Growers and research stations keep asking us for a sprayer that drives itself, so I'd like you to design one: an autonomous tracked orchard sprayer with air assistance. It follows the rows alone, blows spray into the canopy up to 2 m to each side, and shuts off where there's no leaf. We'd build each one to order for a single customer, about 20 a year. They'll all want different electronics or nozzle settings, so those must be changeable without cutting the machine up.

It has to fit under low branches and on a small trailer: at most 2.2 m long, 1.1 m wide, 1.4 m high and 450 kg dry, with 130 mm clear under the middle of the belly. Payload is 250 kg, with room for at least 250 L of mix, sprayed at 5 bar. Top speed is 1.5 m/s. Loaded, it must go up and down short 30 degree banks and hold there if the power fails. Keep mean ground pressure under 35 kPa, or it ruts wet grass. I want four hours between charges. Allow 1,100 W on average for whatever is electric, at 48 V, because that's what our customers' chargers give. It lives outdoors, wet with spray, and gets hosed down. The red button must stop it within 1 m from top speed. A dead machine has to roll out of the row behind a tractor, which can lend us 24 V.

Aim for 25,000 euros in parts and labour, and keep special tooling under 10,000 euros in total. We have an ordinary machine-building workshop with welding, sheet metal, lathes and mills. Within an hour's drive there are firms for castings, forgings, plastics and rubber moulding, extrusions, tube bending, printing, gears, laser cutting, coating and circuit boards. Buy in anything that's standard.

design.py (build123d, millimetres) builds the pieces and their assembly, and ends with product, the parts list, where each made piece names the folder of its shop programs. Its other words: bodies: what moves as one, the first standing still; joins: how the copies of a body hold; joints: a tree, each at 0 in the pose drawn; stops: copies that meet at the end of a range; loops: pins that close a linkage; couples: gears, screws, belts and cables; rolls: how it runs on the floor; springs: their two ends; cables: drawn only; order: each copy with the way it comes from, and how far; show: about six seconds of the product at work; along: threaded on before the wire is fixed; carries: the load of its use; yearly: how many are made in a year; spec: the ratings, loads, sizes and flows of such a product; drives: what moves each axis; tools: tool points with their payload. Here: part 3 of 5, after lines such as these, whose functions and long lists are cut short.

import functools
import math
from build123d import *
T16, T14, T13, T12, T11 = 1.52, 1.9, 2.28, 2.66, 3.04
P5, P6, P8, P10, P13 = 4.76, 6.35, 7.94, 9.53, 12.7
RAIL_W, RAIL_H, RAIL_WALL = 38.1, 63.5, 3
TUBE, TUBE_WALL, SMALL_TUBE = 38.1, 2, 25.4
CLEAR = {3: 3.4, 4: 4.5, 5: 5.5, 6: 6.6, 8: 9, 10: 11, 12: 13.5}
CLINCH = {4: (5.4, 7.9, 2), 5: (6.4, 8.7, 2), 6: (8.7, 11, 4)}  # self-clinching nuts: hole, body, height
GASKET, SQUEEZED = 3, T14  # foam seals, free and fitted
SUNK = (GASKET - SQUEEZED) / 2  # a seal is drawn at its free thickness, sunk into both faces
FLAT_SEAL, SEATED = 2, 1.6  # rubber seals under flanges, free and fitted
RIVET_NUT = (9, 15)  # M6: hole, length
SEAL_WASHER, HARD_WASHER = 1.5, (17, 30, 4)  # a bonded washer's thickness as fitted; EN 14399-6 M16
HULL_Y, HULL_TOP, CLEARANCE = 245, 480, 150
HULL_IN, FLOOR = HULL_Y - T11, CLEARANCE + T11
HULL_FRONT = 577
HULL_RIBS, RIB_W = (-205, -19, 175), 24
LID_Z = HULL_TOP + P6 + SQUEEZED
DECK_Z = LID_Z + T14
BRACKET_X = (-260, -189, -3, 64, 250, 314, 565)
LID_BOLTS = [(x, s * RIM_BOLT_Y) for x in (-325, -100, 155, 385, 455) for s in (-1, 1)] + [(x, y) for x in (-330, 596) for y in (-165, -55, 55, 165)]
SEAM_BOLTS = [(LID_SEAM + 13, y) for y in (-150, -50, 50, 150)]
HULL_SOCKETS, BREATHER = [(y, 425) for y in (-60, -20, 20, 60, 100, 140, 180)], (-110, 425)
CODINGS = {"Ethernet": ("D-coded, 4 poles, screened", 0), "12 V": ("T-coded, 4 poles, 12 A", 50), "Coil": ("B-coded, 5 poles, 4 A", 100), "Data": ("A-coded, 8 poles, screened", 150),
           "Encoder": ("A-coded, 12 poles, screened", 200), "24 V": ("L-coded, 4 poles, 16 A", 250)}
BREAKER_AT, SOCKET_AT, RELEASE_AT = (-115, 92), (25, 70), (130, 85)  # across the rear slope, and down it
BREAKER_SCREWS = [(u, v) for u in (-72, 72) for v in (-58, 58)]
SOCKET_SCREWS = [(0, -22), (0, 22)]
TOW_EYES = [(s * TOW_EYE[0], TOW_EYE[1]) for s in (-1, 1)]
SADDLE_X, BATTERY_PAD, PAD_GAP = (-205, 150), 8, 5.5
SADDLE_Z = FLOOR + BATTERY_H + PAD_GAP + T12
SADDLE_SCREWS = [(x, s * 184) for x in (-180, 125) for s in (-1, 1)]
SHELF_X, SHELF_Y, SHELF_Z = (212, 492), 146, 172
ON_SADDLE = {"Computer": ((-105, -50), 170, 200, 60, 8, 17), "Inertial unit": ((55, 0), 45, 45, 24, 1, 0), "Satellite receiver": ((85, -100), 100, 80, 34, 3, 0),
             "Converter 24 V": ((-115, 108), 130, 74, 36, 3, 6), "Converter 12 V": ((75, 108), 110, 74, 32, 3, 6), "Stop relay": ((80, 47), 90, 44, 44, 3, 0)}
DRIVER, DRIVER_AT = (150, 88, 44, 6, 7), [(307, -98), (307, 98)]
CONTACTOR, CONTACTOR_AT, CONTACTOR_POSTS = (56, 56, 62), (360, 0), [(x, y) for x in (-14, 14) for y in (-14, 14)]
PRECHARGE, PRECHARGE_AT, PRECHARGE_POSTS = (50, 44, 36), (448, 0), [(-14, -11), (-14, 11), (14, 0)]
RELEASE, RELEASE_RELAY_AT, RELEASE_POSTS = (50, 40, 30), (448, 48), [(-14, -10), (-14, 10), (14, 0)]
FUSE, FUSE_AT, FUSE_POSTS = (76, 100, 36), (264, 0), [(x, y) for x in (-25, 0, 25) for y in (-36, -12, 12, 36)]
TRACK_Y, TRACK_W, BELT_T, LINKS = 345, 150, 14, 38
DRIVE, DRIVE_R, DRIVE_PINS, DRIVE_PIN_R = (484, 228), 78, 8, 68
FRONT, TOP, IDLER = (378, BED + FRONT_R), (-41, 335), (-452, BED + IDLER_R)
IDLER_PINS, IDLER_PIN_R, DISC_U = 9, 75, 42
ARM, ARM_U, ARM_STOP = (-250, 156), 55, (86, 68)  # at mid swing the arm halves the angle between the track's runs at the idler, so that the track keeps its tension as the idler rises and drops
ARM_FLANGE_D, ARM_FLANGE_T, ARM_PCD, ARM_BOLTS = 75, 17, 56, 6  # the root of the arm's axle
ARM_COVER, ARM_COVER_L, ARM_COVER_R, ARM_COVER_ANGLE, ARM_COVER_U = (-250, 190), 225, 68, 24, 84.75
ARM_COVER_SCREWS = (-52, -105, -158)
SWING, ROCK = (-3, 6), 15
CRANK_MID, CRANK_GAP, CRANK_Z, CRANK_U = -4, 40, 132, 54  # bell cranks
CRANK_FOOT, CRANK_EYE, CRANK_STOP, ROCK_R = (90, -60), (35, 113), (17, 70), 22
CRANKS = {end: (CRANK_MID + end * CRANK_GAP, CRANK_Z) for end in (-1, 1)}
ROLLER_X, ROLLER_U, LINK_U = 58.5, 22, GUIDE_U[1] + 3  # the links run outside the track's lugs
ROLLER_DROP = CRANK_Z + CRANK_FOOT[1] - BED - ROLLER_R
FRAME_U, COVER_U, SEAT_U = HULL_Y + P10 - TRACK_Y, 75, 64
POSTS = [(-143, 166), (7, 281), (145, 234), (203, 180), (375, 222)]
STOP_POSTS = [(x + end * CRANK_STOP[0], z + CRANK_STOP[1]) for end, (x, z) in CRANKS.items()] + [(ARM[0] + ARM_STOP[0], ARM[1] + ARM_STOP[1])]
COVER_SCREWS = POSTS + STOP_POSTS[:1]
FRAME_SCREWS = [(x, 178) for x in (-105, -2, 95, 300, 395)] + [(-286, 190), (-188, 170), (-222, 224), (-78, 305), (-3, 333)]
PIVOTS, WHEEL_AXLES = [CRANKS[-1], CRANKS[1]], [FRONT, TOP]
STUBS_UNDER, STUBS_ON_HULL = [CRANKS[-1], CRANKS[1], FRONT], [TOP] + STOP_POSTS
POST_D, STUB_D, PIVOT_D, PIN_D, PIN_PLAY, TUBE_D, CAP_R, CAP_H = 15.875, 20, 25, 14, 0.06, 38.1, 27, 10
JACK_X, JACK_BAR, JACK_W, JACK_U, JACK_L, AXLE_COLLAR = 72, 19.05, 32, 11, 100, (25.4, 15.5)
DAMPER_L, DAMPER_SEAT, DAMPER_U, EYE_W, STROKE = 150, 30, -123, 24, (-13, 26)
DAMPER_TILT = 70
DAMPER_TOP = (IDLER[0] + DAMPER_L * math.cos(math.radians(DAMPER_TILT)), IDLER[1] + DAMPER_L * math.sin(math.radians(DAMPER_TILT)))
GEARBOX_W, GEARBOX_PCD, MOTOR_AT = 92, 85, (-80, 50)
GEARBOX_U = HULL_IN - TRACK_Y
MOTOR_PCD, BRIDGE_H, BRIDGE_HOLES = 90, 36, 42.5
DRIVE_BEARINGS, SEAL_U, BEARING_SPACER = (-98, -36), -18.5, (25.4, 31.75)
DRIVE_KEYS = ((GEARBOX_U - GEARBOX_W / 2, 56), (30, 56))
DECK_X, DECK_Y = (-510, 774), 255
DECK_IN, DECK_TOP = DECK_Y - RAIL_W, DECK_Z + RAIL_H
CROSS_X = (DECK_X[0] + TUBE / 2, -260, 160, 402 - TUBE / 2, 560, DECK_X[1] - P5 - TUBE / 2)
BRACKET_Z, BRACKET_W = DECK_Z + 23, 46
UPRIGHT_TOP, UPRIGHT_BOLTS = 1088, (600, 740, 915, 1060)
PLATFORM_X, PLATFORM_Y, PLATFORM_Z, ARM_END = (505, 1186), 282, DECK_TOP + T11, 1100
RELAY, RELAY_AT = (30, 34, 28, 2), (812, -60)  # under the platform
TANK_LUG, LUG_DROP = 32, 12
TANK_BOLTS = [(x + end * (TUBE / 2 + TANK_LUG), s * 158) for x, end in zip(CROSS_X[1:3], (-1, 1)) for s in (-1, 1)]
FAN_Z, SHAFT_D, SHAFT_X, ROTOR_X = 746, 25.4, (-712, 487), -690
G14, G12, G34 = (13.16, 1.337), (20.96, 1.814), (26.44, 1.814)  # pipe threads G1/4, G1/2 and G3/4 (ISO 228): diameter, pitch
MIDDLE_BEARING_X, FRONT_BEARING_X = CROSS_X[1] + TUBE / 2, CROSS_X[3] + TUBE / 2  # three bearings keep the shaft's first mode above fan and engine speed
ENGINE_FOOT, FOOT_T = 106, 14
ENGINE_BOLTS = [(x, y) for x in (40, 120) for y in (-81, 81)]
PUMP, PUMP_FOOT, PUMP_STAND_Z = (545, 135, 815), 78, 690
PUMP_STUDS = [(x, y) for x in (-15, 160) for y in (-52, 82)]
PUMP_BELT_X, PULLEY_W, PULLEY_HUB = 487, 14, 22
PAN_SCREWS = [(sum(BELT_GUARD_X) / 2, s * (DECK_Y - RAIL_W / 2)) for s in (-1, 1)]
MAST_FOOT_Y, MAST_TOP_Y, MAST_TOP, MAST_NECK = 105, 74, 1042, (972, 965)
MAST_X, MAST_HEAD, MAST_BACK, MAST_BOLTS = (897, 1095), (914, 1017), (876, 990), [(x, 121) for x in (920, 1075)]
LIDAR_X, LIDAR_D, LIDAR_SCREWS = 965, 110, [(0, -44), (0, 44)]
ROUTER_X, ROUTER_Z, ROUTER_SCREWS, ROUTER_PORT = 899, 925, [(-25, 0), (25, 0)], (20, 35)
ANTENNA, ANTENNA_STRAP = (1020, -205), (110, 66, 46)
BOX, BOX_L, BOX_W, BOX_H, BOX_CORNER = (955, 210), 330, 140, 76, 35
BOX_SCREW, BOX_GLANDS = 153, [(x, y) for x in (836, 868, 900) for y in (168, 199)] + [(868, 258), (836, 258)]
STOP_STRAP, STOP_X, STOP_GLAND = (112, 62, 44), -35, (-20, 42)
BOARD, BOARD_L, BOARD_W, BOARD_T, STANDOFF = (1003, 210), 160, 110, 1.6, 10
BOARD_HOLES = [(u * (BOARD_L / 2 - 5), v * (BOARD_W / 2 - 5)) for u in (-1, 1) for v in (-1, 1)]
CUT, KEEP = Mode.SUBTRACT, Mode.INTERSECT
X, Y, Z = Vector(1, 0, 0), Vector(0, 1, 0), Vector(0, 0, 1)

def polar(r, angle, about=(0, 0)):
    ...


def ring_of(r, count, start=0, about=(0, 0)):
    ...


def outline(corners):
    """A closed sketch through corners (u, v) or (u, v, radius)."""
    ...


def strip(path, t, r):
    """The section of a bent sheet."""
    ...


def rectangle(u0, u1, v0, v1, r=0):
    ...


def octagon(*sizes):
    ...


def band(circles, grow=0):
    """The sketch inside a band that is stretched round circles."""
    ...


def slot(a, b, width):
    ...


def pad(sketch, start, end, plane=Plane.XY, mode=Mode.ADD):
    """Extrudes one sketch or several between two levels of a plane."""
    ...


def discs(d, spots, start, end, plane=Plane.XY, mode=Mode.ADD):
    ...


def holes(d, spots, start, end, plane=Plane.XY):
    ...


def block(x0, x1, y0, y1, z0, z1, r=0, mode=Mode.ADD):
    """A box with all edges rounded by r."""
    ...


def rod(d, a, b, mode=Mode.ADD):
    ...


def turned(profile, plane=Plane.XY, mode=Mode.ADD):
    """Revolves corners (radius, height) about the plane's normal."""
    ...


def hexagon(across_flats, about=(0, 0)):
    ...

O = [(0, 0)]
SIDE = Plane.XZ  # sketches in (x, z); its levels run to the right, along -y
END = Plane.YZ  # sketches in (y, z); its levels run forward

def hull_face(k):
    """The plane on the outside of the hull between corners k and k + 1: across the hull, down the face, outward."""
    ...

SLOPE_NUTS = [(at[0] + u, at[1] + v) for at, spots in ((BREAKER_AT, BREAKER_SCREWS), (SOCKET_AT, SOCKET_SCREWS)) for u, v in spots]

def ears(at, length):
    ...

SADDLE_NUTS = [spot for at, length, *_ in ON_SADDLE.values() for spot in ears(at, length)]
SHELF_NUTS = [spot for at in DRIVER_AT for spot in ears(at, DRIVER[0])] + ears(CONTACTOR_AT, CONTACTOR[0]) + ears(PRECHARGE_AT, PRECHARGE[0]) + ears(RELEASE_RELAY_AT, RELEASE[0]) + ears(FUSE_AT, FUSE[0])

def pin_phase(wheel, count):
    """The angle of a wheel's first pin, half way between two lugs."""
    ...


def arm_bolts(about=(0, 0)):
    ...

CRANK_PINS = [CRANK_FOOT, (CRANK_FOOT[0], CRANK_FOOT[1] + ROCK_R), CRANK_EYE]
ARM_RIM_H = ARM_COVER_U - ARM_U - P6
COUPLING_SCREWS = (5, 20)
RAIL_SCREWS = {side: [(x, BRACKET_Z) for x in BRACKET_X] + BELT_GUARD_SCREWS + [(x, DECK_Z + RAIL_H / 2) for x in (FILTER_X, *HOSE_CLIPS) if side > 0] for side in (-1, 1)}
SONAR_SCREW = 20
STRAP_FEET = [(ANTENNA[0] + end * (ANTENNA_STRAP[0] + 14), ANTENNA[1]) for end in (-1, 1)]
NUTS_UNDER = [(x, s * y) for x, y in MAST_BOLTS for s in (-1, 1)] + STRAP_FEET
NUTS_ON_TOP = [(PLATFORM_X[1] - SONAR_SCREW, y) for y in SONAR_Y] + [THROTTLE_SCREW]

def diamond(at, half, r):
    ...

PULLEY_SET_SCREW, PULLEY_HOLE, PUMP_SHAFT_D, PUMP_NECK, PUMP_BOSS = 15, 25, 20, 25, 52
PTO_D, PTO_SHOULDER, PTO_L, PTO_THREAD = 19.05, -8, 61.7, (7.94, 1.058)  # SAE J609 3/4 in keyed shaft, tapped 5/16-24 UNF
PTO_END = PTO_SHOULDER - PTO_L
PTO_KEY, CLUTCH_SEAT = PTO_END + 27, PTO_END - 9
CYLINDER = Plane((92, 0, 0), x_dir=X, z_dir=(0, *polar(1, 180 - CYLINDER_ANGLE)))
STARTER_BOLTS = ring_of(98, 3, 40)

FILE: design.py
@functools.cache
def make_engine_block():
    with BuildPart() as p:
        pad(outline([(-54, -94), (54, -94), (92, -40, 30), (88, 55, 40), (20, 92, 30), (-70, 80, 20), (-92, -35, 30)]), 14, 130, END)
        pad(outline([(-50, -86, 12), (50, -86, 12), (84, -38, 30), (80, 50, 40), (18, 84, 30), (-62, 72, 20), (-84, -34, 30)]), 4, 14, END)
        discs(74, O, 0, 4, END)
        discs(13, [(-54, -78), (54, -78), (84, 5), (45, 70), (-50, 72), (-84, -10)], -2, 30, END)
        pad(rectangle(22, 138, -96, 96, 10), -ENGINE_FOOT, FOOT_T - ENGINE_FOOT)
        discs(70, O, 60, 170, CYLINDER)
        for level in range(92, 168, 11):
            pad(rectangle(-54, 38, -46, 46, 14), level, level + 4, CYLINDER)
        pad(rectangle(-56, 56, -50, 50, 14), 168, 204, CYLINDER)
        pad(rectangle(-62, 38, -62, -54, 3), 80, 196, CYLINDER)  # air guide under the cylinder
        pad(rectangle(-20, 20, -56, -30), 150, 190, CYLINDER)
        rod(26, (40, -172, 80), (14, -165, 100))  # exhaust
        rod(26, (16, -165, 92), (16, -165, 155))
        rod(15, (100, -170, 110), (110, -214, 150))  # spark plug
        pad(hexagon(12, (80, FOOT_T / 2 - ENGINE_FOOT)), 96, 102, SIDE)  # oil drain
        for x in (30, 110):
            block(x - 10, x + 10, -40, 50, 60, 108)
        holes(CLEAR[8], ENGINE_BOLTS, -ENGINE_FOOT, FOOT_T - ENGINE_FOOT)
        holes(25.1, O, 0, 131, END)
        holes(96, O, 40, 100, END)
    return p.part


def make_engine_crank():
    with BuildPart() as p:
        turned([(0, PTO_END), (PTO_D / 2, PTO_END), (PTO_D / 2, PTO_SHOULDER), (12.5, PTO_SHOULDER), (12.5, 40.3), (45, 40.3), (45, 99.7), (12.5, 99.7), (12.5, 129), (0, 129)])
        pad(slot((0, PTO_KEY - 20), (0, PTO_KEY + 20), 4.76), 7, PTO_D / 2 + 2.1, END)
        holes(PTO_THREAD[0], O, PTO_END, PTO_END + 22)
    return p.part


def make_rocker_cover():
    engine = make_engine_block()
    with BuildPart() as p:
        pad(rectangle(-54, 54, -48, 48, 14), 204, 212, CYLINDER)
        loft([CYLINDER.offset(212) * octagon(-42, 42, -42, 42, 14, 4), CYLINDER.offset(240) * octagon(-35, 35, -34, 32, 11, 4)])
        pad(rectangle(-27, 27, -12, 10, 4), 239, 241.5, CYLINDER)
        pad([hexagon(10, (u, v)) for u in (-44, 44) for v in (-38, 38)], 212, 218, CYLINDER)
        add(engine, mode=CUT)
    return p.part


def make_engine_shroud():
    engine = make_engine_block()
    with BuildPart() as p:
        pad(band([(0, 0, 103), (-128, 28, 42)]), 130, 186, END)
        turned([(0, 186), (92, 186), (86, 222, 12), (34, 226), (32, 223), (0, 223)], END)
        pad([slot(polar(46, a), polar(76, a + 14), 7) for a in range(0, 360, 18)], 212, 230, END, CUT)
        discs(18, STARTER_BOLTS, 186, 188, END)
        pad([hexagon(10, spot) for spot in STARTER_BOLTS], 188, 193, END)
        rod(14, (204, -50, 60), (204, -84, 92))  # recoil starter's handle
        rod(16, (204, -106, 68), (204, -64, 114))
        add(engine, mode=CUT)
    return p.part


def make_engine_switch():
    shroud = make_engine_shroud()
    with BuildPart() as p:
        block(138, 180, 70, 116, 18, 72, 4)
        discs(26, [(159, 45)], -122, -116, SIDE)
        add(shroud, mode=CUT)
    return p.part


def make_fuel_tank():
    with BuildPart() as p:
        loft([Plane.XY.offset(z) * rectangle(-22 + inset, 205 - inset, -100 + inset, 100 - inset, 30) for z, inset in ((108, 18), (130, 4), (168, 0), (215, 4), (237, 20))], ruled=True)
        pad(rectangle(-25, 208, -103, 103, 32), 165, 171)
        for y in (-60, 60):
            block(20, 164, y - 5, y + 5, 234, 240, 2)
    return p.part


def make_fuel_cap():
    with BuildPart() as p:
        turned([(0, 237), (28, 237), (28, 242), (42, 242), (42, 254, 4), (0, 255)], Plane((84, 5, 0)))
        holes(16, ring_of(47, 8, 0, (84, 5)), 242, 256)
    return p.part


def make_muffler():
    with BuildPart() as p:
        block(-18, 104, -215, -106, 155, 243, 12)
        holes(30, [(58, 188)], 195, 216, SIDE)
        pad([slot((x, 174), (x, 218), 6) for x in (4, 20)] + [slot((82, z), (88, z), 6) for z in (178, 192, 206)], 209, 216, SIDE, CUT)
        pad([slot((y, 178), (y, 218), 6) for y in range(-196, -118, 14)], -19, -12, END, CUT)
        pad([slot((x, -192), (x, -130), 6) for x in range(4, 90, 16)], 238, 244, mode=CUT)
        pad([slot((y, 196), (y, 222), 6) for y in range(-196, -118, 14)], 98, 105, END, CUT)
        discs(8, [(x, 226) for x in (36, 80)], 214, 217, SIDE)  # the shield's screws
    return p.part


def make_air_cleaner():
    with BuildPart() as p:
        loft([Plane.XY.offset(z) * octagon(132 + inset, 290 - inset, -222 + inset, -108 - inset, 30, 8) for z, inset in ((155, 0), (232, 3), (244, 12))], ruled=True)
        pad(octagon(130, 292, -224, -106, 31, 9), 155, 163)  # the seam of cover and base
        pad(rectangle(-187, -143, 176, 226, 5), 286.5, 291, END, CUT)
        discs(10, [(205, -165)], 244, 252)
        block(186, 224, -168, -162, 250, 258, 2)
        pad(outline([(216, 155), (274, 155), (272, 38, 25), (232, -8, 8), (204, -8), (204, 18), (230, 44, 12), (230, 105), (216, 112)]), 150, 205, SIDE)
        pad(hexagon(11, (256, 84)), 205, 211, SIDE)
    return p.part


def make_carburettor():
    others = [make_engine_block(), make_engine_shroud(), make_air_cleaner(), make_rocker_cover()]
    with BuildPart() as p:
        rod(36, (140, -184, 76), (232, -184, 76))
        block(170, 208, -208, -164, 50, 98, 4)
        turned([(0, 6), (7, 6), (7, 14), (20, 14, 5), (22, 52), (0, 52)], Plane((188, -194, 0)))
        rod(7, (184, -190, 96), (184, -190, 122))
        rod(6, (184, -190, 119), (206, -214, 119))
        add(others, mode=CUT)
    return p.part


def make_dipstick():
    engine = make_engine_block()
    with BuildPart() as p:
        neck = Plane((36, -72, -66), x_dir=X, z_dir=(0, -1, 0.6))
        discs(26, O, 0, 28, neck)
        pad(rectangle(-16, 16, -3, 3, 2), 28, 44, neck)
        add(engine, mode=CUT)
    return p.part


def make_throttle_lever():
    """Hangs under the platform from a screw at the origin."""
    with BuildPart() as p:
        block(-12, 40, -10, 10, -5, 0)
        pad(outline([(16, -5), (40, -5), (40, -30), (48, -36), (92, -62, 6), (86, -78, 7), (38, -52), (10, -58, 8), (-22, -38, 8), (-18, -24), (16, -24)]), -9, 9, SIDE)
        holes(CLEAR[6], O, -5, 0)
        holes(12, O, -70, -6)
    return p.part


# ================================================================ Pump: x forward from its rear face, y and z from its crankshaft
PUMP_OUTLET, PUMP_SUCTION, PUMP_RETURN = (30, 44), (162, 170, -95), (196, 170, -5)
JET_BARBS = [(-44, 22), (44, 22)]


def make_pump_crankcase():
    with BuildPart() as p:
        block(0, 145, -62, 72, -64, 62, 16)
        pad(outline([(60, -40), (140, -32), (140, 32), (60, 56)]), 10, 135, END)
        pad([rectangle(8, 137, y - 2, y + 2) for y in range(-42, 56, 12)], 50, 68)
        pad(rectangle(-28, 173, -66, 96, 10), -PUMP_FOOT, 8 - PUMP_FOOT)
        block(15, 130, -45, 55, 6 - PUMP_FOOT, -55)
        discs(30, [(72, 20)], 60, 78)
        discs(PUMP_BOSS, O, -12, 0, END)
        holes(CLEAR[10], PUMP_STUDS, -PUMP_FOOT, 8 - PUMP_FOOT)
        holes(25.1, O, -12, 140, END)
        holes(70, O, 25, 120, END)
    return p.part


def make_pump_crank():
    end, shoulder = PUMP_BELT_X - PUMP[0] - PULLEY_HUB, PUMP_BELT_X - PUMP[0] + PULLEY_W / 2
    with BuildPart() as p:
        turned([(0, end), (PUMP_SHAFT_D / 2, end), (PUMP_SHAFT_D / 2, shoulder), (PUMP_NECK / 2, shoulder), (PUMP_NECK / 2, 25.3), (30, 25.3), (30, 119.7), (12.5, 119.7), (12.5, 138), (0, 138)])
        pad(slot((0, end + 5), (0, shoulder - 5), 5.96), 7, PUMP_SHAFT_D / 2 + 2.5, END)
    return p.part


def make_pump_cap():
    with BuildPart() as p:
        pad(diamond((0, 0), 44, 8), 145, 153, END)
        turned([(0, 153), (24, 153), (17, 165), (16, 196, 3), (7, 196), (7, 190), (0, 190)], END)
        pad([hexagon(10, spot) for spot in ring_of(32, 4)], 153, 158, END)
    return p.part


def make_pump_head():
    with BuildPart() as p:
        block(6, 139, 140, 196, -32, 32, 5)
        rod(32, (-4, 170, 44), (146, 170, 44))
        rod(32, (0, 170, -42), (150, 170, -42))
        pad([hexagon(24, (x, 0)) for x in (30, 72, 114)], -206, -196, SIDE)
        discs(28, [PUMP_OUTLET], -196, -170, SIDE)
        discs(36, [(52, 170), (110, 170)], 44, 66)
        rod(24, (140, 170, -42), (172, 170, -42))  # suction elbow
        rod(19, (PUMP_SUCTION[0], 170, -42), PUMP_SUCTION)
        rod(22, (140, 170, 44), (206, 170, 44))  # return elbow
        rod(19, (PUMP_RETURN[0], 170, 44), PUMP_RETURN)
        holes(G12[0], [PUMP_OUTLET], -196, -182, SIDE)
    return p.part


def make_air_chamber():
    with BuildPart() as p:
        turned([(0, 66), (18, 66), (33, 78, 6), (33, 172, 24), (0, 172)], Plane((52, 170, 0)))
    return p.part


def make_regulator():
    with BuildPart() as p:
        turned([(0, 66), (17, 66), (17, 92), (14, 94), (14, 140), (6, 144), (6, 160), (0, 160)], Plane((110, 170, 0)))
        rod(8, (110, 170, 84), (140, 128, 122))
    return p.part


def make_regulator_knob():
    with BuildPart() as p:
        turned([(0, 160), (22, 160), (24, 185, 6), (0, 185)], Plane((110, 170, 0)))
        holes(12, ring_of(27, 6, 0, (110, 170)), 160, 185)
    return p.part


def make_pressure_gauge():
    with BuildPart() as p:
        discs(50, [(-12, 86)], -186, -158, SIDE)
        rod(12, (-12, 170, 38), (-12, 170, 70))
        rod(12, (-12, 170, 44), (-4, 170, 44))
        holes(43, [(-12, 86)], -186, -184, SIDE)
    return p.part


def make_distributor():
    """Male G1/2 along -z; two cocks whose barbs look along -y, and beside them two small barbs for the agitator."""
    with BuildPart() as p:
        discs(G12[0], O, -12, 0)
        pad(hexagon(27), 0, 10)
        rod(22, (-52, 0, 22), (52, 0, 22))
        discs(8, JET_BARBS, 0, 36, SIDE)
        discs(22, O, 10, 22)
        for x in (-24, 24):
            turned([(0, 0), (9, 0), (9, 18), (11, 20), (11, 42), (6.5, 44), (6.5, 70), (0, 70)], Plane((x, 0, 22), z_dir=-Y))
            discs(9, [(x, -31)], 22, 40)
            block(x - 4, x + 4, -58, -25, 38, 43, 1.5)
        holes(12, O, -12, 22)
        rod(10, (-48, 0, 22), (48, 0, 22), CUT)
        holes(5, JET_BARBS, 0, 36, SIDE)
        holes(8, [(-24, 22), (24, 22)], 0, 70, SIDE)
    return p.part


# ================================================================ Mast, sensors and control box
def mast_y(z):
    """Half the width inside the mast."""
    return MAST_FOOT_Y + (MAST_TOP_Y - MAST_FOOT_Y) * (z - PLATFORM_Z) / (MAST_TOP - PLATFORM_Z)


MAST_TOE = (MAST_X[1], PLATFORM_Z + 8)


def make_left_mast_side():
    with BuildPart() as p:
        pad(strip([(MAST_TOP_Y, MAST_TOP), (MAST_FOOT_Y, PLATFORM_Z), (132, PLATFORM_Z)], T14, 2), 800, 1100, END)
        pad(outline([(MAST_X[0], PLATFORM_Z - 1), (MAST_X[1], PLATFORM_Z - 1), MAST_TOE, MAST_NECK, (MAST_HEAD[1], MAST_TOP), (MAST_HEAD[0], MAST_TOP, 2), MAST_BACK, (846, 950, 10), (846, 880, 20), (891, 700, 40), (MAST_X[0], MAST_TOE[1])]), -140, 0, SIDE, KEEP)
        pad([slot((x, PLATFORM_Z + 26), (x + 38, PLATFORM_Z + 26), 18) for x in (940, 1008)], -115, -90, SIDE, CUT)
        holes(7, MAST_BOLTS, PLATFORM_Z, PLATFORM_Z + T14)
    return p.part


def make_right_mast_side():
    left = make_left_mast_side()
    with BuildPart() as p:
        add(left.mirror(Plane.XZ))
    return p.part


def make_mast_front():
    """Flat, from its foot along +y."""
    length, foot, top = math.dist(MAST_TOE, MAST_NECK), mast_y(MAST_TOE[1]) - 0.1, mast_y(MAST_NECK[1]) - 0.1
    hip = foot + (top - foot) * 22 / length
    with BuildPart() as p:
        pad(outline([(24 - foot, 0), (foot - 24, 0), (hip, 22), (top, length), (-top, length), (-hip, 22)]), -T14, 0)
    return p.part


def make_mast_cap():
    with BuildPart() as p:
        pad(strip([MAST_BACK, (MAST_HEAD[0], MAST_TOP), (MAST_HEAD[1], MAST_TOP)], T14, 2), -MAST_TOP_Y - 6, MAST_TOP_Y + 6, SIDE)
        holes(CLEAR[5], [(LIDAR_X + u, v) for u, v in LIDAR_SCREWS], MAST_TOP, MAST_TOP + T14)
    return p.part


def make_router_shelf():
    half = mast_y(ROUTER_Z) - 0.1
    with BuildPart() as p:
        pad(rectangle(-46, 46, -half, half), -T14, 0)
        holes(CLEAR[4], ROUTER_SCREWS, -T14, 0)
        holes(26, [ROUTER_PORT], -T14, 0)
    return p.part


def make_router():
    with BuildPart() as p:
        block(-51, 51, -68, 68, 0, 28, 5)
        for y, lean in ((-58, -8), (58, 3)):
            discs(13, [(-41, y)], 26, 46)
            blade = Plane((-41, y, 44), x_dir=Y, z_dir=(math.sin(math.radians(lean)), 0, math.cos(math.radians(lean))))
            loft([blade * rectangle(-8, 8, -7, 7, 4), blade.offset(186) * rectangle(-7, 7, -4, 4, 3)])
        holes(4, ROUTER_SCREWS, 0, 9)
    return p.part


def make_lidar_base():
    r = LIDAR_D / 2
    with BuildPart() as p:
        turned([(0, 0), (r, 0, 2), (r, 20), (0, 20)])
        rod(13, (-r + 6, 0, 10), (-r - 16, 0, 10))
        holes(5, LIDAR_SCREWS, 0, 10)
    return p.part


def make_lidar_window():
    with BuildPart() as p:
        discs(LIDAR_D - 2, O, 20, 64)
    return p.part


def make_lidar_top():
    r = LIDAR_D / 2
    with BuildPart() as p:
        turned([(0, 64), (r, 64), (r, 86, 4), (0, 87)])
    return p.part


def strap(foot, top, height, t):
    return strip([(-foot - 26, 0), (-foot, 0), (-top, height - t), (top, height - t), (foot, 0), (foot + 26, 0)], t, 3)


def tapered(foot, top, half):
    """A strap seen from above: its legs narrow to round ends."""
    end, tip, hip = foot + 26, half - 5, top - 10
    return outline([(-end, -tip, 8), (-hip, -half), (hip, -half), (end, -tip, 8), (end, tip, 8), (hip, half), (-hip, half), (-end, tip, 8)])


def make_antenna_strap():
    foot, top, height = ANTENNA_STRAP
    with BuildPart() as p:
        pad(strap(foot, top, height, T11), -16, 16, SIDE)
        pad(tapered(foot, top, 16), 0, height, mode=KEEP)
        holes(7, [(x - ANTENNA[0], 0) for x, _ in STRAP_FEET], 0, T11)
        holes(16.5, O, height - T11, height)
    return p.part


def make_satellite_antenna():
    """Its foot has a 5/8-11 UNC thread."""
    with BuildPart() as p:
        turned([(0, 0), (24, 0), (26, 6), (66, 8, 6), (84, 34), (96, 38), (96, 45, 3), (50, 68, 90), (0, 72)])
        rod(13, (22, -40, 10), (22, -40, -14))
        holes(15.88, O, 0, 20)
    return p.part


def make_antenna_bolt():
    with BuildPart() as p:
        discs(15.88, O, -19, 0)
        pad(hexagon(23.8), 0, 10)
    return p.part


def make_whip_antenna():
    with BuildPart() as p:
        turned([(0, 4), (12.55, 4), (12.55, 0), (16, 0), (16, 10), (5, 28), (4, 70), (1.5, 74), (1.5, 510), (2.8, 512), (2.8, 542), (0, 542)])
    return p.part


def make_antenna_magnet():
    with BuildPart() as p:
        discs(25, O, 0, 4)
    return p.part


SONAR_DROP = 25


def make_sonar_bracket():
    """Screwed up against z = 0 at the origin; the sensor looks along +x."""
    face = SONAR_SCREW
    with BuildPart() as p:
        pad(strip([(face, -SONAR_DROP - 26), (face, 0), (-9, 0)], T12, 3), -26, 26, SIDE)
        pad(outline([(10, 1), (-10, 1), (-10, -8), (-25, -SONAR_DROP, 3), (0, -SONAR_DROP - 26, 3), (25, -SONAR_DROP, 3), (10, -8)]), -9, face, END, KEEP)
        holes(22, [(0, -SONAR_DROP)], face - T12, face, END)
        holes(CLEAR[6], O, -T12, 0)
    return p.part


def make_sonar():
    """Its rubber sleeve is 0.6 tight in a 22 mm hole."""
    with BuildPart() as p:
        turned([(0, -12), (10.6, -12), (11.3, -9), (11.3, 0), (13, 0), (12, 4), (8, 4), (8, 3), (0, 3)])
    return p.part


def make_box_wall():
    """Half of the control box's wall; two are welded end to end."""
    x, y, cut = BOX_L / 2, BOX_W / 2, BOX_CORNER
    with BuildPart() as p:
        pad(strip([(x, 0.2), (x, y - cut), (x - cut, y), (cut - x, y), (-x, y - cut), (-x, 0.2)], T16, 2), 0, BOX_H)
    return p.part


STOP_FEET = [(end * (STOP_STRAP[0] + 14), 0) for end in (-1, 1)]


def make_box_top():
    with BuildPart() as p:
        pad(octagon(-BOX_L / 2, BOX_L / 2, -BOX_W / 2, BOX_W / 2, BOX_CORNER, 2 + T16), 0, T13)
        holes(CLINCH[5][0], STOP_FEET, 0, T13)
        holes(16.4, [STOP_GLAND], 0, T13)
    return p.part


def make_box_lug():
    with BuildPart() as p:
        pad(rectangle(BOX_SCREW - 12, BOX_L / 2 - T16, -30, 30), 0, P6)
        holes(6, [(BOX_SCREW, 0)], 0, P6)
    return p.part


def make_box_gasket():
    """Lies under the wall, and passes outside the lugs, which set its squeeze."""
    x, y = BOX_L / 2, BOX_W / 2
    with BuildPart() as p:
        pad(octagon(-x - 2, x + 2, -y - 2, y + 2, BOX_CORNER + 1, 4), 0, GASKET)
        pad(octagon(4 - x, x - 4, 4 - y, y - 4, BOX_CORNER - 2, 2), 0, GASKET, mode=CUT)
        pad(rectangle(T16 - x, x - T16, -30.5, 30.5), 0, GASKET, mode=CUT)
    return p.part


def make_stop_strap():
    foot, top, height = STOP_STRAP
    with BuildPart() as p:
        pad(strap(foot, top, height, T11), -17, 17, SIDE)
        pad(tapered(foot, top, 17), 0, height, mode=KEEP)
        pad(band([(STOP_X, 0, 23), (top - 25, 0, 16)]), height - T11, height)
        holes(CLEAR[5], STOP_FEET, 0, T11)
        holes(22.4, [(STOP_X, 0)], height - T11, height)
    return p.part


def make_stop_switch():
    """For a 22 mm panel hole, the panel's face on z = 0."""
    with BuildPart() as p:
        turned([(0, -36), (9.5, -36), (9.5, -14), (11, -14), (11, 0), (14.5, 0), (14.5, 9), (6.1, 9), (6.1, -2), (7.6, -2), (7.6, -11), (0, -11)])
    return p.part


def make_stop_button():
    with BuildPart() as p:
        turned([(0, -6), (7.5, -6), (7.5, -2), (6, -2), (6, 16), (20, 16), (20, 26, 5), (0, 29)])
    return p.part


def make_controller_board():
    with BuildPart() as p:
        pad(rectangle(-BOARD_L / 2, BOARD_L / 2, -BOARD_W / 2, BOARD_W / 2), 0, BOARD_T)
        holes(3.2, BOARD_HOLES, 0, BOARD_T)
    return p.part


# ================================================================ Places, bodies, joints and the order of assembly
PLACES, BODIES, ORDER = {}, {"chassis": []}, []
JOINS, JOINTS, STOPS, LOOPS, COUPLES, SPRINGS, DRIVES = [], [], [], [], [], [], []
SIDES = {-1: "right", 1: "left"}
HERE = Location()


def at(point, z_dir=Z, x_dir=None):
    return Plane(point, x_dir=x_dir or (Y if abs(Vector(z_dir).X) > 0.99 else X - Vector(z_dir).normalized() * Vector(z_dir).normalized().X), z_dir=z_dir).location


def place(piece, places, body="chassis"):
    """Adds copies of a piece to a body, and gives their names."""
    known = PLACES.setdefault(piece, [])
    places = places if isinstance(places, list) else [places]
    names = [f"{piece}-{len(known) + k + 1}" for k in range(len(places))]
    known += places
    BODIES.setdefault(body, []).extend(names)
    return names


def step(steps, names, way=None, travel=120):
    steps.append({"put": names, "from": [round(v, 4) for v in way], "travel": travel} if way is not None and steps else {"put": names})
    return list(names)


def put(steps, piece, places, way=None, travel=120, body="chassis"):
    return step(steps, place(piece, places, body), way, travel)


def put_group(steps, name, its_steps, way, travel):
    first = not any("put" in s for s in steps)
    steps += [{"group": name, "steps": its_steps}, {"put": ["@" + name]} if first else {"put": ["@" + name], "from": [round(v, 4) for v in way], "travel": travel}]


def screw(steps, piece, points, way, body="chassis", lock=True):
    """Screws with their heads toward way. The engine shakes the whole machine: all take thread lock, except those with a lock nut and those in PC or ASA, which it cracks."""
    return put(steps, piece + ", thread lock" * lock, [at(point, way) for point in points], way, int(piece.split("x")[-1]) + 4, body)


def join(kind, firsts, seconds):
    JOINS.extend([a, b, kind] for a in firsts for b in seconds)


def clinch(steps, d, points, way, sheet):
    """Self-clinching nuts, pressed into the face of a sheet that looks along way."""
    join("press", sheet, put(steps, f"Clinch nut M{d}", [at(point, way) for point in points], way, 4))


def rivet_nuts(steps, points, way, tube):
    """Blind rivet nuts, set in the wall of a tube that looks along way."""
    join("crimp", tube, put(steps, "Rivet nut", [at(point, way) for point in points], way, RIVET_NUT[1] + 3))


def hinge(body, on, point, axis, **more):
    JOINTS.append({"name": body, "type": "hinge", "on": on, "moves": body, "at": list(point), "axis": list(axis), **more})


def stops(joint, ends, a, b):
    STOPS.extend({"joint": joint, "at": end, "between": [a[0], b[0]]} for end in ends)


def across(s, spot, u=0):
    """The point at spot (x, z), u outward from the middle of a track."""
    return Vector(spot[0], s * (TRACK_Y + u), spot[1])


def axial(s, spot, u=0, turn=0, way=1):
    """A round piece whose z runs outward (or inward) across a track."""
    x, z = polar(1, turn)
    return at(across(s, spot, u), Y * (s * way), (x, 0, z))


def upright(s, spot, u, t, turn=0, hand=1):
    """A plate drawn in (x, z), from u to u + t; hand -1 turns it over."""
    x, z = polar(hand, turn)
    return at(across(s, spot, u + t * (s * hand > 0)), Y * -hand, (x, 0, z))


def bearing(steps, size, s, spot, u, side, outer_body, inner_body, housing):
    """A ball bearing from u on, pressed into its housing from that side."""
    outer, inner = place(f"Bearing {size} outer ring", axial(s, spot, u), outer_body), place(f"Bearing {size} inner ring", axial(s, spot, u), inner_body)
    step(steps, outer + inner, Y * (s * side), 130)
    join("press", outer, housing)
    return inner


def fit_hull(steps):
    wrap = put(steps, "Hull wrap", HERE)
    slope, face, aside = hull_face(0), hull_face(1), []
    clinch(steps, 4, [slope.from_local_coords((u, v, -T11)) for u, v in SLOPE_NUTS], -slope.z_dir, wrap)
    shelf = put(aside, "Driver shelf", HERE)
    clinch(aside, 4, [(x, y, SHELF_Z - T12) for x, y in SHELF_NUTS], -Z, shelf)
    put_group(steps, "driver shelf", aside, Z, 400)
    join("weld", wrap, shelf + put(steps, "Battery tray", Pos(0, 0, FLOOR), Z, 400))
    lugs = [at((DAMPER_TOP[0], s * (TRACK_Y + DAMPER_U) + y, DAMPER_TOP[1]), Y, face.y_dir) for s in SIDES for y in (EYE_W / 2 + 0.2, -EYE_W / 2 - 0.2 - P5)]
    join("weld", wrap, put(steps, "Damper lug", lugs, face.z_dir))
    backers = put(steps, "Tow plate", [face.location * Pos(*spot, -T11 - P13 * (spot[0] > 0)) * Rot(0, 180 * (spot[0] < 0), 0) for spot in TOW_EYES], -face.z_dir, 30)
    walls = [put(steps, "Hull side", upright(s, (0, 0), HULL_IN - TRACK_Y, T11), Y * s)[0] for s in SIDES]
    join("weld", wrap, walls)
    for s, wall, backer in zip(SIDES, walls, backers):
        join("weld", wrap + [wall], [backer])
        join("weld", wrap + [wall], put(steps, "Hull rib", [at((x + s * P6 / 2, s * HULL_IN, 0), X * -s, Y * -s) for x in HULL_RIBS], Z, 350))
    join("weld", walls + wrap, put(steps, "Hull rim", Pos(0, 0, HULL_TOP), Z))  # all round, watertight
    put(steps, "Tow eye", [face.location * Pos(*spot) for spot in TOW_EYES], face.z_dir, 25)
    put(steps, "Antenna socket", at((HULL_FRONT, *HULL_SOCKETS[0]), X), X, 20)
    put(steps, "Antenna nut", at((HULL_FRONT - T11, *HULL_SOCKETS[0]), -X, Z), -X, 15)
    for name, spot in zip(CODINGS, HULL_SOCKETS[1:]):
        put(steps, f"{name} socket", at((HULL_FRONT, *spot), X), X, 20)
    put(steps, "Breather", at((HULL_FRONT, *BREATHER), X), X, 20)
    put(steps, "Gland nut", [at((HULL_FRONT - T11, y, z), -X, Z) for y, z in HULL_SOCKETS[1:] + [BREATHER]], -X, 15)
    for piece in ("Release socket", "Socket cap"):
        put(steps, piece, slope.location * Pos(*RELEASE_AT), slope.z_dir, 20)
    put(steps, "Gland nut", slope.location * Pos(*RELEASE_AT, -T11 - 8), -slope.z_dir, 90)
    breaker, socket = slope.location * Pos(*BREAKER_AT, SEATED), slope.location * Pos(*SOCKET_AT, SEATED)
    for piece, spot in (("Breaker gasket", breaker), ("Socket gasket", socket)):
        put(steps, piece, spot * Pos(0, 0, -(FLAT_SEAL + SEATED) / 2), slope.z_dir, 20)
    step(steps, place("Main breaker", breaker) + place("Breaker window", breaker), slope.z_dir, 60)
    screw(steps, "Cap screw M4x25", [(breaker * Pos(*spot, 16)).position for spot in BREAKER_SCREWS], slope.z_dir, lock=False)
    put(steps, "Charge socket", socket, slope.z_dir, 40)
    screw(steps, "Cap screw M4x12", [(socket * Pos(*spot, 4)).position for spot in SOCKET_SCREWS], slope.z_dir)


def fit_track_frame(steps, s):
    """The frame is bedded on the hull in sealant, and so are the pilots of axles and stop posts in the frame. Each is drawn home on the bench by one screw at 70 kN, between bare seats on both faces of the frame; the arm's axle by six at 15 kN, on a bare seat. Gives the stop posts' names."""
    aside, out, back = [], Y * s, FRAME_U - P10
    put(aside, "Track frame", upright(s, (0, 0), back, P10))
    put(aside, "Arm axle", axial(s, ARM), out, 40)
    screw(aside, "Cap screw M8x25", [across(s, spot, FRAME_U + ARM_FLANGE_T) for spot in arm_bolts(ARM)], out)
    put(aside, "Stub axle", [axial(s, spot) for spot in PIVOTS], out, 40)
    put(aside, "Wheel axle", [axial(s, spot) for spot in WHEEL_AXLES], out, 40)
    stop_posts = put(aside, "Stop post", [axial(s, spot) for spot in STOP_POSTS], out, 40)
    put(aside, "Hard washer", [axial(s, spot, back - HARD_WASHER[2]) for spot in STUBS_UNDER + STUBS_ON_HULL], -out, 10)
    screw(aside, "Cap screw M16x25", [across(s, spot, back - HARD_WASHER[2]) for spot in STUBS_UNDER + STUBS_ON_HULL], -out)
    put_group(steps, f"{SIDES[s]} track frame", aside, out, 100)
    screw(steps, "Cap screw M8x12", [across(s, spot, GEARBOX_U) for spot in FRAME_SCREWS], -out)
    put(steps, "Post", [axial(s, spot) for spot in POSTS], out, 40)
    steps.append({"put": place("Cap screw M8x25, thread lock", [at(across(s, spot, GEARBOX_U), -out) for spot in POSTS]), "path": [list(out * -29), list((Z - out) * 40)]})
    return stop_posts


def hub_cap(steps, s, spot, body, turn=0):
    put(steps, "Hub cap", axial(s, spot, SEAT_U, turn), Y * s, 30, body)
    screw(steps, "Button screw M5x16", [across(s, p, SEAT_U + CAP_H) for p in ring_of(CAP_R, 4, 45 + turn, spot)], Y * s, body)


def axle_end(steps, s, spot, washer="Axle washer", body="chassis", end_screw="Button screw M8x16"):
    put(steps, washer, axial(s, spot, SEAT_U), Y * s, 30, body)
    screw(steps, end_screw, [across(s, spot, SEAT_U + 2)], Y * s, body)

def fit_drive(steps, s):
    side, out, turn = SIDES[s], Y * s, pin_phase(DRIVE, DRIVE_PINS)
    body, rotor_body, radial = f"{side} drive", f"{side} motor", Vector(polar(1, turn)[0], 0, polar(1, turn)[1])
    middle = GEARBOX_U - GEARBOX_W / 2
    flange = at(across(s, (DRIVE[0] + MOTOR_AT[0], DRIVE[1] + MOTOR_AT[1]), middle), -X, Z)
    aside = []
    case, output, pinion = place("Gearbox case", at(across(s, DRIVE, middle), -Y)), place("Gearbox output", axial(s, DRIVE, middle, turn), body), place("Gearbox input", flange, rotor_body)
    step(aside, case + output + pinion)
    stator, rotor = place("Motor stator", flange), place("Motor rotor", flange, rotor_body)
    step(aside, stator + rotor, -X, 50)
    screw(aside, "Cap screw M6x20", [(flange * Pos(*spot, 9)).position for spot in ring_of(MOTOR_PCD / 2, 4, 45)], -X)
    put_group(steps, f"{side} gear motor", aside, Z, 400)
    aside = []
    housing = put(aside, "Bearing housing", axial(s, DRIVE))
    rings = bearing(aside, 6205, s, DRIVE, DRIVE_BEARINGS[0], -1, "chassis", body, housing)
    put(aside, "Bearing spacer", axial(s, DRIVE, DRIVE_BEARINGS[0] + 15), out, 100, body)
    rings += bearing(aside, 6205, s, DRIVE, DRIVE_BEARINGS[1], 1, "chassis", body, housing)
    join("press", put(aside, "Drive shaft", axial(s, DRIVE, 0, turn), -out, 180, body), rings)
    join("press", housing, put(aside, "Shaft seal", axial(s, DRIVE, SEAL_U), out, 100))
    put(aside, "Key 8x7x56", [axial(s, DRIVE, u, turn) * Pos(8.5, 0, 0) for u, _ in DRIVE_KEYS], radial, 20, body)
    put_group(steps, f"{side} wheel shaft", aside, out, 140)
    screw(steps, "Cap screw M8x35", [across(s, spot, FRAME_U + 10) for spot in ring_of(GEARBOX_PCD / 2, 4, 45, DRIVE)], out)
    inner = axial(s, DRIVE, GEARBOX_U - GEARBOX_W, 90, -1)
    put(steps, "Encoder coupling", inner * Pos(0, 0, 3), -out, 20, body)
    aside = []
    put(aside, "Encoder bridge", inner)
    step(aside, place("Encoder body", inner * Pos(0, 0, BRIDGE_H)) + place("Encoder shaft", inner * Pos(0, 0, BRIDGE_H), body), -out, 30)
    screw(aside, "Cap screw M3x6", [(inner * Pos(x, 0, BRIDGE_H - T14)).position for x in (-15, 15)], out)
    put_group(steps, f"{side} encoder", aside, -out, 35)
    screw(steps, "Cap screw M6x12", [(inner * Pos(0, y, T14)).position for y in (-BRIDGE_HOLES, BRIDGE_HOLES)], -out)
    screw(steps, "Set screw M4x6", [(inner * Pos(9, 0, 3 + z)).position for z in COUPLING_SCREWS], Z, body)
    aside, pins = [], ring_of(DRIVE_PIN_R, DRIVE_PINS, turn, DRIVE)
    disc = put(aside, "Drive disc", axial(s, DRIVE, 0, turn), body=body)
    put(aside, "Drive pin", [axial(s, spot) for spot in pins], -out, 100, body)
    put(aside, "Drive ring", axial(s, DRIVE, 0, turn), -out, 30, body)
    screw(aside, "Cap screw M8x120", [across(s, spot, -66) for spot in pins], -out, body)
    put_group(steps, f"{side} drive wheel", aside, out, 160)
    axle_end(steps, s, DRIVE, "Hub washer", body)
    hub_cap(steps, s, DRIVE, body, turn)
    hinge(body, "chassis", across(s, DRIVE), Y)
    hinge(rotor_body, "chassis", flange.position, X)
    COUPLES.append({"follows": rotor_body, "drive": body, "ratio": 30, "between": pinion + output, "unit": True})
    DRIVES.append({"joint": body, "by": stator + rotor, "rated": 68, "peak": 200, "speed": 1010, "brake": True})
    return disc


def fit_twin_wheel(steps, s, piece, tyre, spot, turn):
    aside, body = [], f"{SIDES[s]} {piece.lower()}"
    wheel = put(aside, piece, axial(s, spot, 0, turn), body=body)
    tyres = []
    for end in (-1, 1):
        tyres += put(aside, tyre, axial(s, spot, end * 56 - 12), Y * (s * end), 40, body)
        bearing(aside, 6004 if end > 0 else 6005, s, spot, end * (SEAT_U - 6) - 6, end, body, "chassis", wheel)
    join("glue", wheel, tyres)
    put_group(steps, body, aside, Y * s, 160)
    axle_end(steps, s, spot)
    hub_cap(steps, s, spot, body, turn)
    hinge(body, "chassis", across(s, spot), Y)
    return body, tyres[1]


def pivot_weldment(steps, s, spot, piece, u, body, hand=1):
    """Two plates welded on a tube, which is then bored through; a bronze bush is pressed into each end."""
    tube = put(steps, "Pivot tube", axial(s, spot), body=body)
    plates = [put(steps, piece, upright(s, spot, u if end > 0 else -u - P6, P6, 0, hand), Y * (s * end), 40, body)[0] for end in (-1, 1)]
    join("weld", tube, plates)
    for end in (-1, 1):
        join("press", tube, put(steps, "Pivot bush", axial(s, spot, end * 62, 0, end), Y * (s * end), 30, body))
    return plates


def both_screws(steps, s, spots, u, body):
    for end in (-1, 1):
        screw(steps, "Button screw M8x16", [across(s, spot, end * u) for spot in spots], Y * (s * end), body)


def damper(steps, name, lower, way, on, other):
    """A coil-over damper from its lower eye along way, between two bodies."""
    spot, body, rod_body = at(lower, way, Y.cross(way)), f"{name} damper", f"{name} damper rod"
    parts = place("Damper body", spot, body), place("Damper rod", spot, rod_body), place("Damper spring", spot * Pos(0, 0, DAMPER_SEAT), body)
    step(steps, [part[0] for part in parts])
    hinge(body, on, lower, Y)
    JOINTS.append({"name": rod_body, "type": "slide", "on": body, "moves": rod_body, "at": list(lower + way * DAMPER_L / 2), "axis": list(-way), "range": list(STROKE)})
    LOOPS.append({"between": [rod_body, other], "at": list(lower + way * DAMPER_L), "axis": list(Y)})
    SPRINGS.append({"copy": parts[2][0], "from": [body, list(lower + way * DAMPER_SEAT)], "to": [rod_body, list(lower + way * (DAMPER_L - DAMPER_SEAT))]})


def fit_bogies(steps, s, posts):
    """Two bell cranks, each with a bogie of two rollers, and the damper between them."""
    side, out, pair, rollers = SIDES[s], Y * s, [], []
    names = {-1: f"{side} rear", 1: f"{side} front"}
    for end, pivot in CRANKS.items():
        crank, bogie, aside, frame = f"{names[end]} crank", f"{names[end]} bogie", [], []
        foot, stop = [(pivot[0] + end * x, pivot[1] + z) for x, z in CRANK_PINS[:2]]
        plates = pivot_weldment(aside, s, pivot, "Crank plate", CRANK_U, crank, end)
        link = put(frame, "Bogie link", upright(s, foot, -LINK_U - P5, P5), body=bogie)
        bush = put(frame, "Bogie bush", axial(s, foot), out, 30, bogie)
        spots = [(foot[0] + k * ROLLER_X, foot[1] - ROLLER_DROP) for k in (-1, 1)]
        hinge(crank, "chassis", across(s, pivot), Y * -end, range=list(SWING), after={f"{names[-end]} crank": 0})
        hinge(bogie, crank, across(s, foot), Y, range=[-ROCK, ROCK], after={f"{name} crank": SWING[1] for name in names.values()})
        for k, spot in enumerate(spots):
            body, built = f"{names[end]} roller {k + 1}", []
            roller = put(built, "Road roller", axial(s, spot), body=body)
            tyre = put(built, "Roller tyre", axial(s, spot, 1 - ROLLER_U), out, 50, body)
            join("glue", roller, tyre)
            put(built, "Roller axle", axial(s, spot), out, 60, bogie)
            for face in (-1, 1):
                bearing(built, 6002, s, spot, face * 15.5 - 4.5, face, body, bogie, roller)
                put(built, "Roller spacer", axial(s, spot, face * 20, 0, face), out * face, 30, bogie)
            put_group(frame, body, built, out, 80)
            hinge(body, bogie, across(s, spot), Y)
            rollers.append((body, tyre[0]))
        link += put(frame, "Bogie link", upright(s, foot, LINK_U, P5), out, 30, bogie)
        both_screws(frame, s, spots, LINK_U + P5, bogie)
        put(frame, "Bogie pin", axial(s, foot), out, 110, crank)
        pin = put(frame, "Cross pin", axial(s, stop), out, 110, crank)
        put_group(aside, bogie, frame, -Z, 150)
        both_screws(aside, s, [stop], CRANK_U + P6, crank)
        screw(aside, "Button screw M8x16", [across(s, foot, -CRANK_U - P6)], -out, crank)
        screw(aside, "Grease screw M8x16", [across(s, foot, CRANK_U + P6)], out, crank)
        put_group(pair, crank, aside, X * end, 200)
        stops(crank, SWING, plates, posts[end > 0:])
        stops(bogie, (-ROCK, ROCK), link, pin)
    aside, eyes = [], {end: (pivot[0] + end * CRANK_EYE[0], pivot[1] + CRANK_EYE[1]) for end, pivot in CRANKS.items()}
    damper(aside, f"{side} bogie", across(s, eyes[-1]), X, f"{names[-1]} crank", f"{names[1]} crank")
    for end, eye in eyes.items():
        put(aside, "Cross pin", axial(s, eye), out, 60, f"{names[end]} crank")
        for face in (-1, 1):
            put(aside, "Eye spacer", axial(s, eye, face * CRANK_U, 0, -face), out * face, 30, f"{names[end]} crank")
    put_group(pair, f"{side} bogie damper", aside, Z, 100)
    for end, eye in eyes.items():
        both_screws(pair, s, [eye], CRANK_U + P6, f"{names[end]} crank")
    put_group(steps, f"{side} bogies", pair, out, 170)
    for pivot in CRANKS.values():
        axle_end(steps, s, pivot, "Hub washer", end_screw="Grease screw M8x16")
    return rollers


def fit_idler_arm(steps, s, posts):
    side, out, turn = SIDES[s], Y * s, pin_phase(IDLER, IDLER_PINS)
    arm, idler, aside, wheel = f"{side} idler arm", f"{side} idler", [], []
    plates = pivot_weldment(aside, s, ARM, "Arm plate", ARM_U, arm)
    jacks = {end: (IDLER[0] + JACK_X, end * (ARM_U + P6)) for end in (-1, 1)}
    for (end, (x, u)), plate in zip(jacks.items(), plates):
        join("weld", [plate], put(aside, "Jack block", at(across(s, (x, IDLER[1]), u), X, Z * (-s * end)), out * end, 30, arm))
    hub = put(wheel, "Idler hub", axial(s, IDLER), body=idler)
    put(wheel, "Idler axle", axial(s, IDLER), out, 120, arm)
    for end in (-1, 1):
        bearing(wheel, 6004, s, IDLER, end * 41 - 6, end, idler, arm, hub)
        put(wheel, "Idler spacer", axial(s, IDLER, end * 47, 0, end), out * end, 20, arm)
    pins = ring_of(IDLER_PIN_R, IDLER_PINS, turn, IDLER)
    rims = put(wheel, "Idler disc", axial(s, IDLER, -DISC_U - P5, turn), -out, 30, idler)
    put(wheel, "Idler pin", [axial(s, spot) for spot in pins], out, 100, idler)
    rims += put(wheel, "Idler disc", axial(s, IDLER, DISC_U, turn), out, 30, idler)
    both_screws(wheel, s, pins, DISC_U + P5, idler)
    put_group(aside, idler, wheel, -X, 200)
    put(aside, "Axle collar", axial(s, IDLER, ARM_U + P6), out, 20, arm)
    screw(aside, "Hex bolt M10x40", [across(s, IDLER, ARM_U + P6 + AXLE_COLLAR[1])], out, arm)
    for end, (x, u) in jacks.items():  # a jack screw with its lock nut pushes each end of the axle back
        put(aside, "Nut M8", at(across(s, (x + JACK_BAR, IDLER[1]), u + end * JACK_U), X, Z), X, 10, arm)
        screw(aside, f"Hex bolt M8x{JACK_L}", [across(s, (IDLER[0] + AXLE_COLLAR[0] / 2 + JACK_L, IDLER[1]), u + end * JACK_U)], X, arm, lock=False)
    put_group(steps, arm, aside, out, 170)
    axle_end(steps, s, ARM, "Hub washer", end_screw="Grease screw M8x16")
    hinge(arm, "chassis", across(s, ARM), Y, range=list(SWING))
    hinge(idler, arm, across(s, IDLER), Y)
    stops(arm, SWING, plates, posts[2:])
    aside, way = [], Vector(polar(1, DAMPER_TILT)[0], 0, polar(1, DAMPER_TILT)[1])
    damper(aside, f"{side} idler", across(s, IDLER, DAMPER_U), way, arm, "chassis")
    put(aside, "Damper sleeve", axial(s, DAMPER_TOP, DAMPER_U), out, 30)
    put(aside, "Damper stud", axial(s, IDLER), out, 40, arm)
    put_group(steps, f"{side} idler damper", aside, -X, 150)
    end = DAMPER_U - EYE_W / 2 - 0.2
    put(steps, "Washer M10", axial(s, IDLER, end - 2), -out, 10, arm)
    screw(steps, "Cap screw M10x100", [across(s, IDLER, end - 2)], -out, arm)
    screw(steps, "Cap screw M8x45", [across(s, DAMPER_TOP, end - P5)], -out, lock=False)
    put(steps, "Lock nut M8", axial(s, DAMPER_TOP, DAMPER_U + EYE_W / 2 + 0.2 + P5), out, 15)
    return idler, rims[1]


def fit_covers(steps, s):
    out, arm, aside = Y * s, f"{SIDES[s]} idler arm", []
    spots = [polar(r, ARM_COVER_ANGLE, ARM_COVER) for r in ARM_COVER_SCREWS]
    face = put(aside, "Arm cover", upright(s, ARM_COVER, ARM_COVER_U, T14, ARM_COVER_ANGLE), body=arm)
    join("weld", face, put(aside, "Cover spacer", [axial(s, spot, ARM_U + P6) for spot in spots], -out, 30, arm))
    join("weld", face, put(aside, "Arm rim", upright(s, ARM_COVER, ARM_U + P6, ARM_RIM_H, ARM_COVER_ANGLE), -out, 30, arm))
    put_group(steps, f"{SIDES[s]} arm cover", aside, out, 40)
    screw(steps, "Button screw M6x35", [across(s, spot, ARM_COVER_U + T14) for spot in spots], out, arm)
    put(steps, "Side cover", upright(s, (0, 0), COVER_U, T12), out, 30)
    screw(steps, "Button screw M8x16", [across(s, spot, COVER_U + T12) for spot in COVER_SCREWS], out)


def fit_running_gear(steps, s):
    side, posts = SIDES[s], fit_track_frame(steps, s)
    disc = fit_drive(steps, s)
    wheels = [fit_twin_wheel(steps, s, "Front wheel", "Front tyre", FRONT, 0), fit_twin_wheel(steps, s, "Top roller", "Top tyre", TOP, 25)]
    wheels += fit_bogies(steps, s, posts) + [fit_idler_arm(steps, s, posts)]
    track = place("Track", at((0, s * TRACK_Y, 0), -Y))
    steps.append({"put": track, "in_place": "wound"})  # an endless band, laid over the wheels with the idler slid forward
    COUPLES.extend({"follows": body, "drive": f"{side} drive", "between": [rim, disc[0]], "belt": track[0]} for body, rim in wheels)
    fit_covers(steps, s)


def fit_unit(steps, piece, spots, length, z):
    put(steps, piece, [Pos(*spot, z) for spot in spots], Z, 340)
    screw(steps, "Cap screw M4x8", [(x, y, z + 3) for spot in spots for x, y in ears(spot, length)], Z)


def fit_electrics(steps):
    fit_unit(steps, "Servo driver", DRIVER_AT, DRIVER[0], SHELF_Z)
    fit_unit(steps, "Contactor", [CONTACTOR_AT], CONTACTOR[0], SHELF_Z)
    fit_unit(steps, "Precharge unit", [PRECHARGE_AT], PRECHARGE[0], SHELF_Z)
    fit_unit(steps, "Release relay", [RELEASE_RELAY_AT], RELEASE[0], SHELF_Z)
    fit_unit(steps, "Fuse box", [FUSE_AT], FUSE[0], SHELF_Z)
    put(steps, "Battery", Pos(0, 0, FLOOR), Z, 350)
    aside = []
    saddle = put(aside, "Battery saddle", HERE)
    clinch(aside, 4, [(x, y, SADDLE_Z - T12) for x, y in SADDLE_NUTS], -Z, saddle)
    join("glue", saddle, put(aside, "Battery pad", [Pos(x, 0, SADDLE_Z - T12 - BATTERY_PAD) for x in (-110, 55)], -Z, 20))
    put_group(steps, "battery saddle", aside, Z, 350)
    screw(steps, "Cap screw M6x10", [(x, y, FLOOR + P8 + T12) for x, y in SADDLE_SCREWS], Z)
    for piece, (spot, length, *_) in ON_SADDLE.items():
        fit_unit(steps, piece, [spot], length, SADDLE_Z)
    put(steps, "Lid spacer", Pos(0, 0, HULL_TOP + P6), Z, 20)
    put(steps, "Lid gasket", Pos(0, 0, HULL_TOP + P6 - SUNK), Z, 20)
    aside = []
    strap = put(aside, "Seam strap", Pos(0, 0, LID_Z - T13))
    clinch(aside, 6, [(x, y, LID_Z - T13) for x, y in SEAM_BOLTS], -Z, strap)
    rear = put(aside, "Hull lid", Pos(0, 0, LID_Z), Z, 20)
    join("weld", strap, rear)
    join("weld", rear, put(aside, "Front lid", Pos(0, 0, LID_Z), Z, 20))  # a TIG butt seam from edge to edge, watertight, dressed flush where gasket and rails bear
    put(aside, "Sealing washer M6", [Pos(x, y, DECK_Z) for x, y in SEAM_BOLTS], Z, 10)
    screw(aside, "Hex bolt M6x12", [(x, y, DECK_Z + SEAL_WASHER) for x, y in SEAM_BOLTS], Z)
    put_group(steps, "lid", aside, Z, 20)
    screw(steps, "Hex bolt M6x16", [(x, y, DECK_Z) for x, y in LID_BOLTS], Z)


def fit_deck(steps):
    right = put(steps, "Right rail", Pos(0, RAIL_W / 2 - DECK_Y, DECK_Z + RAIL_H / 2))
    members = put(steps, "Cross member", [Pos(x, 0, DECK_TOP - TUBE / 2) for x in CROSS_X], Y, 30)
    rails = right + put(steps, "Left rail", Pos(0, DECK_Y - RAIL_W / 2, DECK_Z + RAIL_H / 2), Y, 30)
    join("weld", rails, members)
    posts = put(steps, "Upright", [Pos(CROSS_X[0], s * (DECK_Y - TUBE / 2), 0) for s in SIDES], Z, 30)
    caps = put(steps, "Rail cap", [at((DECK_X[1] - P5, s * (DECK_Y - RAIL_W / 2), DECK_Z + RAIL_H / 2), X) for s in SIDES], X, 30)
    arms = put(steps, "Platform arm", [Pos(0, s * (DECK_IN + SMALL_TUBE / 2), DECK_TOP - SMALL_TUBE / 2) for s in SIDES], X, 30)
    for rail, post, cap, arm in zip(rails, posts, caps, arms):
        join("weld", [rail], [post, cap])
        join("weld", [cap], [arm])
    join("weld", posts, put(steps, "Rear bearing plate", at((DECK_X[0], 0, FAN_Z), X), -X, 30))
    join("weld", members[1:2], put(steps, "Middle bearing plate", at((MIDDLE_BEARING_X, 0, 0), X), Z, 60))
    join("weld", members[2:3], put(steps, "Tank stop", at((CROSS_X[2] + TUBE / 2, 0, 0), X), Z, 60))
    for member, end, bolts in zip(members[1:3], (-1, 1), (TANK_BOLTS[:2], TANK_BOLTS[2:])):
        join("weld", [member], put(steps, "Tank lug", [at((x - end * TANK_LUG, y, DECK_TOP - LUG_DROP - P5), Z, X * end) for x, y in bolts], X * end, 20))
    join("weld", members[3:4], put(steps, "Front bearing plate", at((FRONT_BEARING_X, 0, FAN_Z), X), Z, 60))
    aside = []
    platform = put(aside, "Platform", Pos(0, 0, DECK_TOP))
    clinch(aside, 6, [(x, y, DECK_TOP) for x, y in NUTS_UNDER], -Z, platform)
    clinch(aside, 6, [(x, y, PLATFORM_Z) for x, y in NUTS_ON_TOP], Z, platform)
    clinch(aside, 4, [(x, y, PLATFORM_Z) for x, y in ears(RELAY_AT, RELAY[0])], Z, platform)
    put_group(steps, "platform", aside, Z, 30)
    join("weld", platform, rails + arms + put(steps, "Engine stand", HERE, Z, 30) + put(steps, "Pump stand", HERE, Z, 30))
    for s, post, rail, pan_screw in zip(SIDES, posts, rails, PAN_SCREWS):
        rivet_nuts(steps, [(DECK_X[0], s * (DECK_Y - TUBE / 2), z) for z in UPRIGHT_BOLTS], -X, [post])
        join("press", [post], put(steps, "Tube plug", Pos(CROSS_X[0], s * (DECK_Y - TUBE / 2), UPRIGHT_TOP), Z, 30))  # held by its ribs, which are drawn flat
        rivet_nuts(steps, [(x, s * DECK_Y, z) for x, z in RAIL_SCREWS[s]], Y * s, [rail])
        rivet_nuts(steps, [(*pan_screw, DECK_TOP)], Z, [rail])
        put(steps, "Angle bracket", [at((x, s * DECK_Y, DECK_Z), Z, X * s) for x in BRACKET_X], Y * s, 30)
        screw(steps, "Hex bolt M6x20", [(x, s * (DECK_Y + T11), BRACKET_Z) for x in BRACKET_X], Y * s)
    return platform
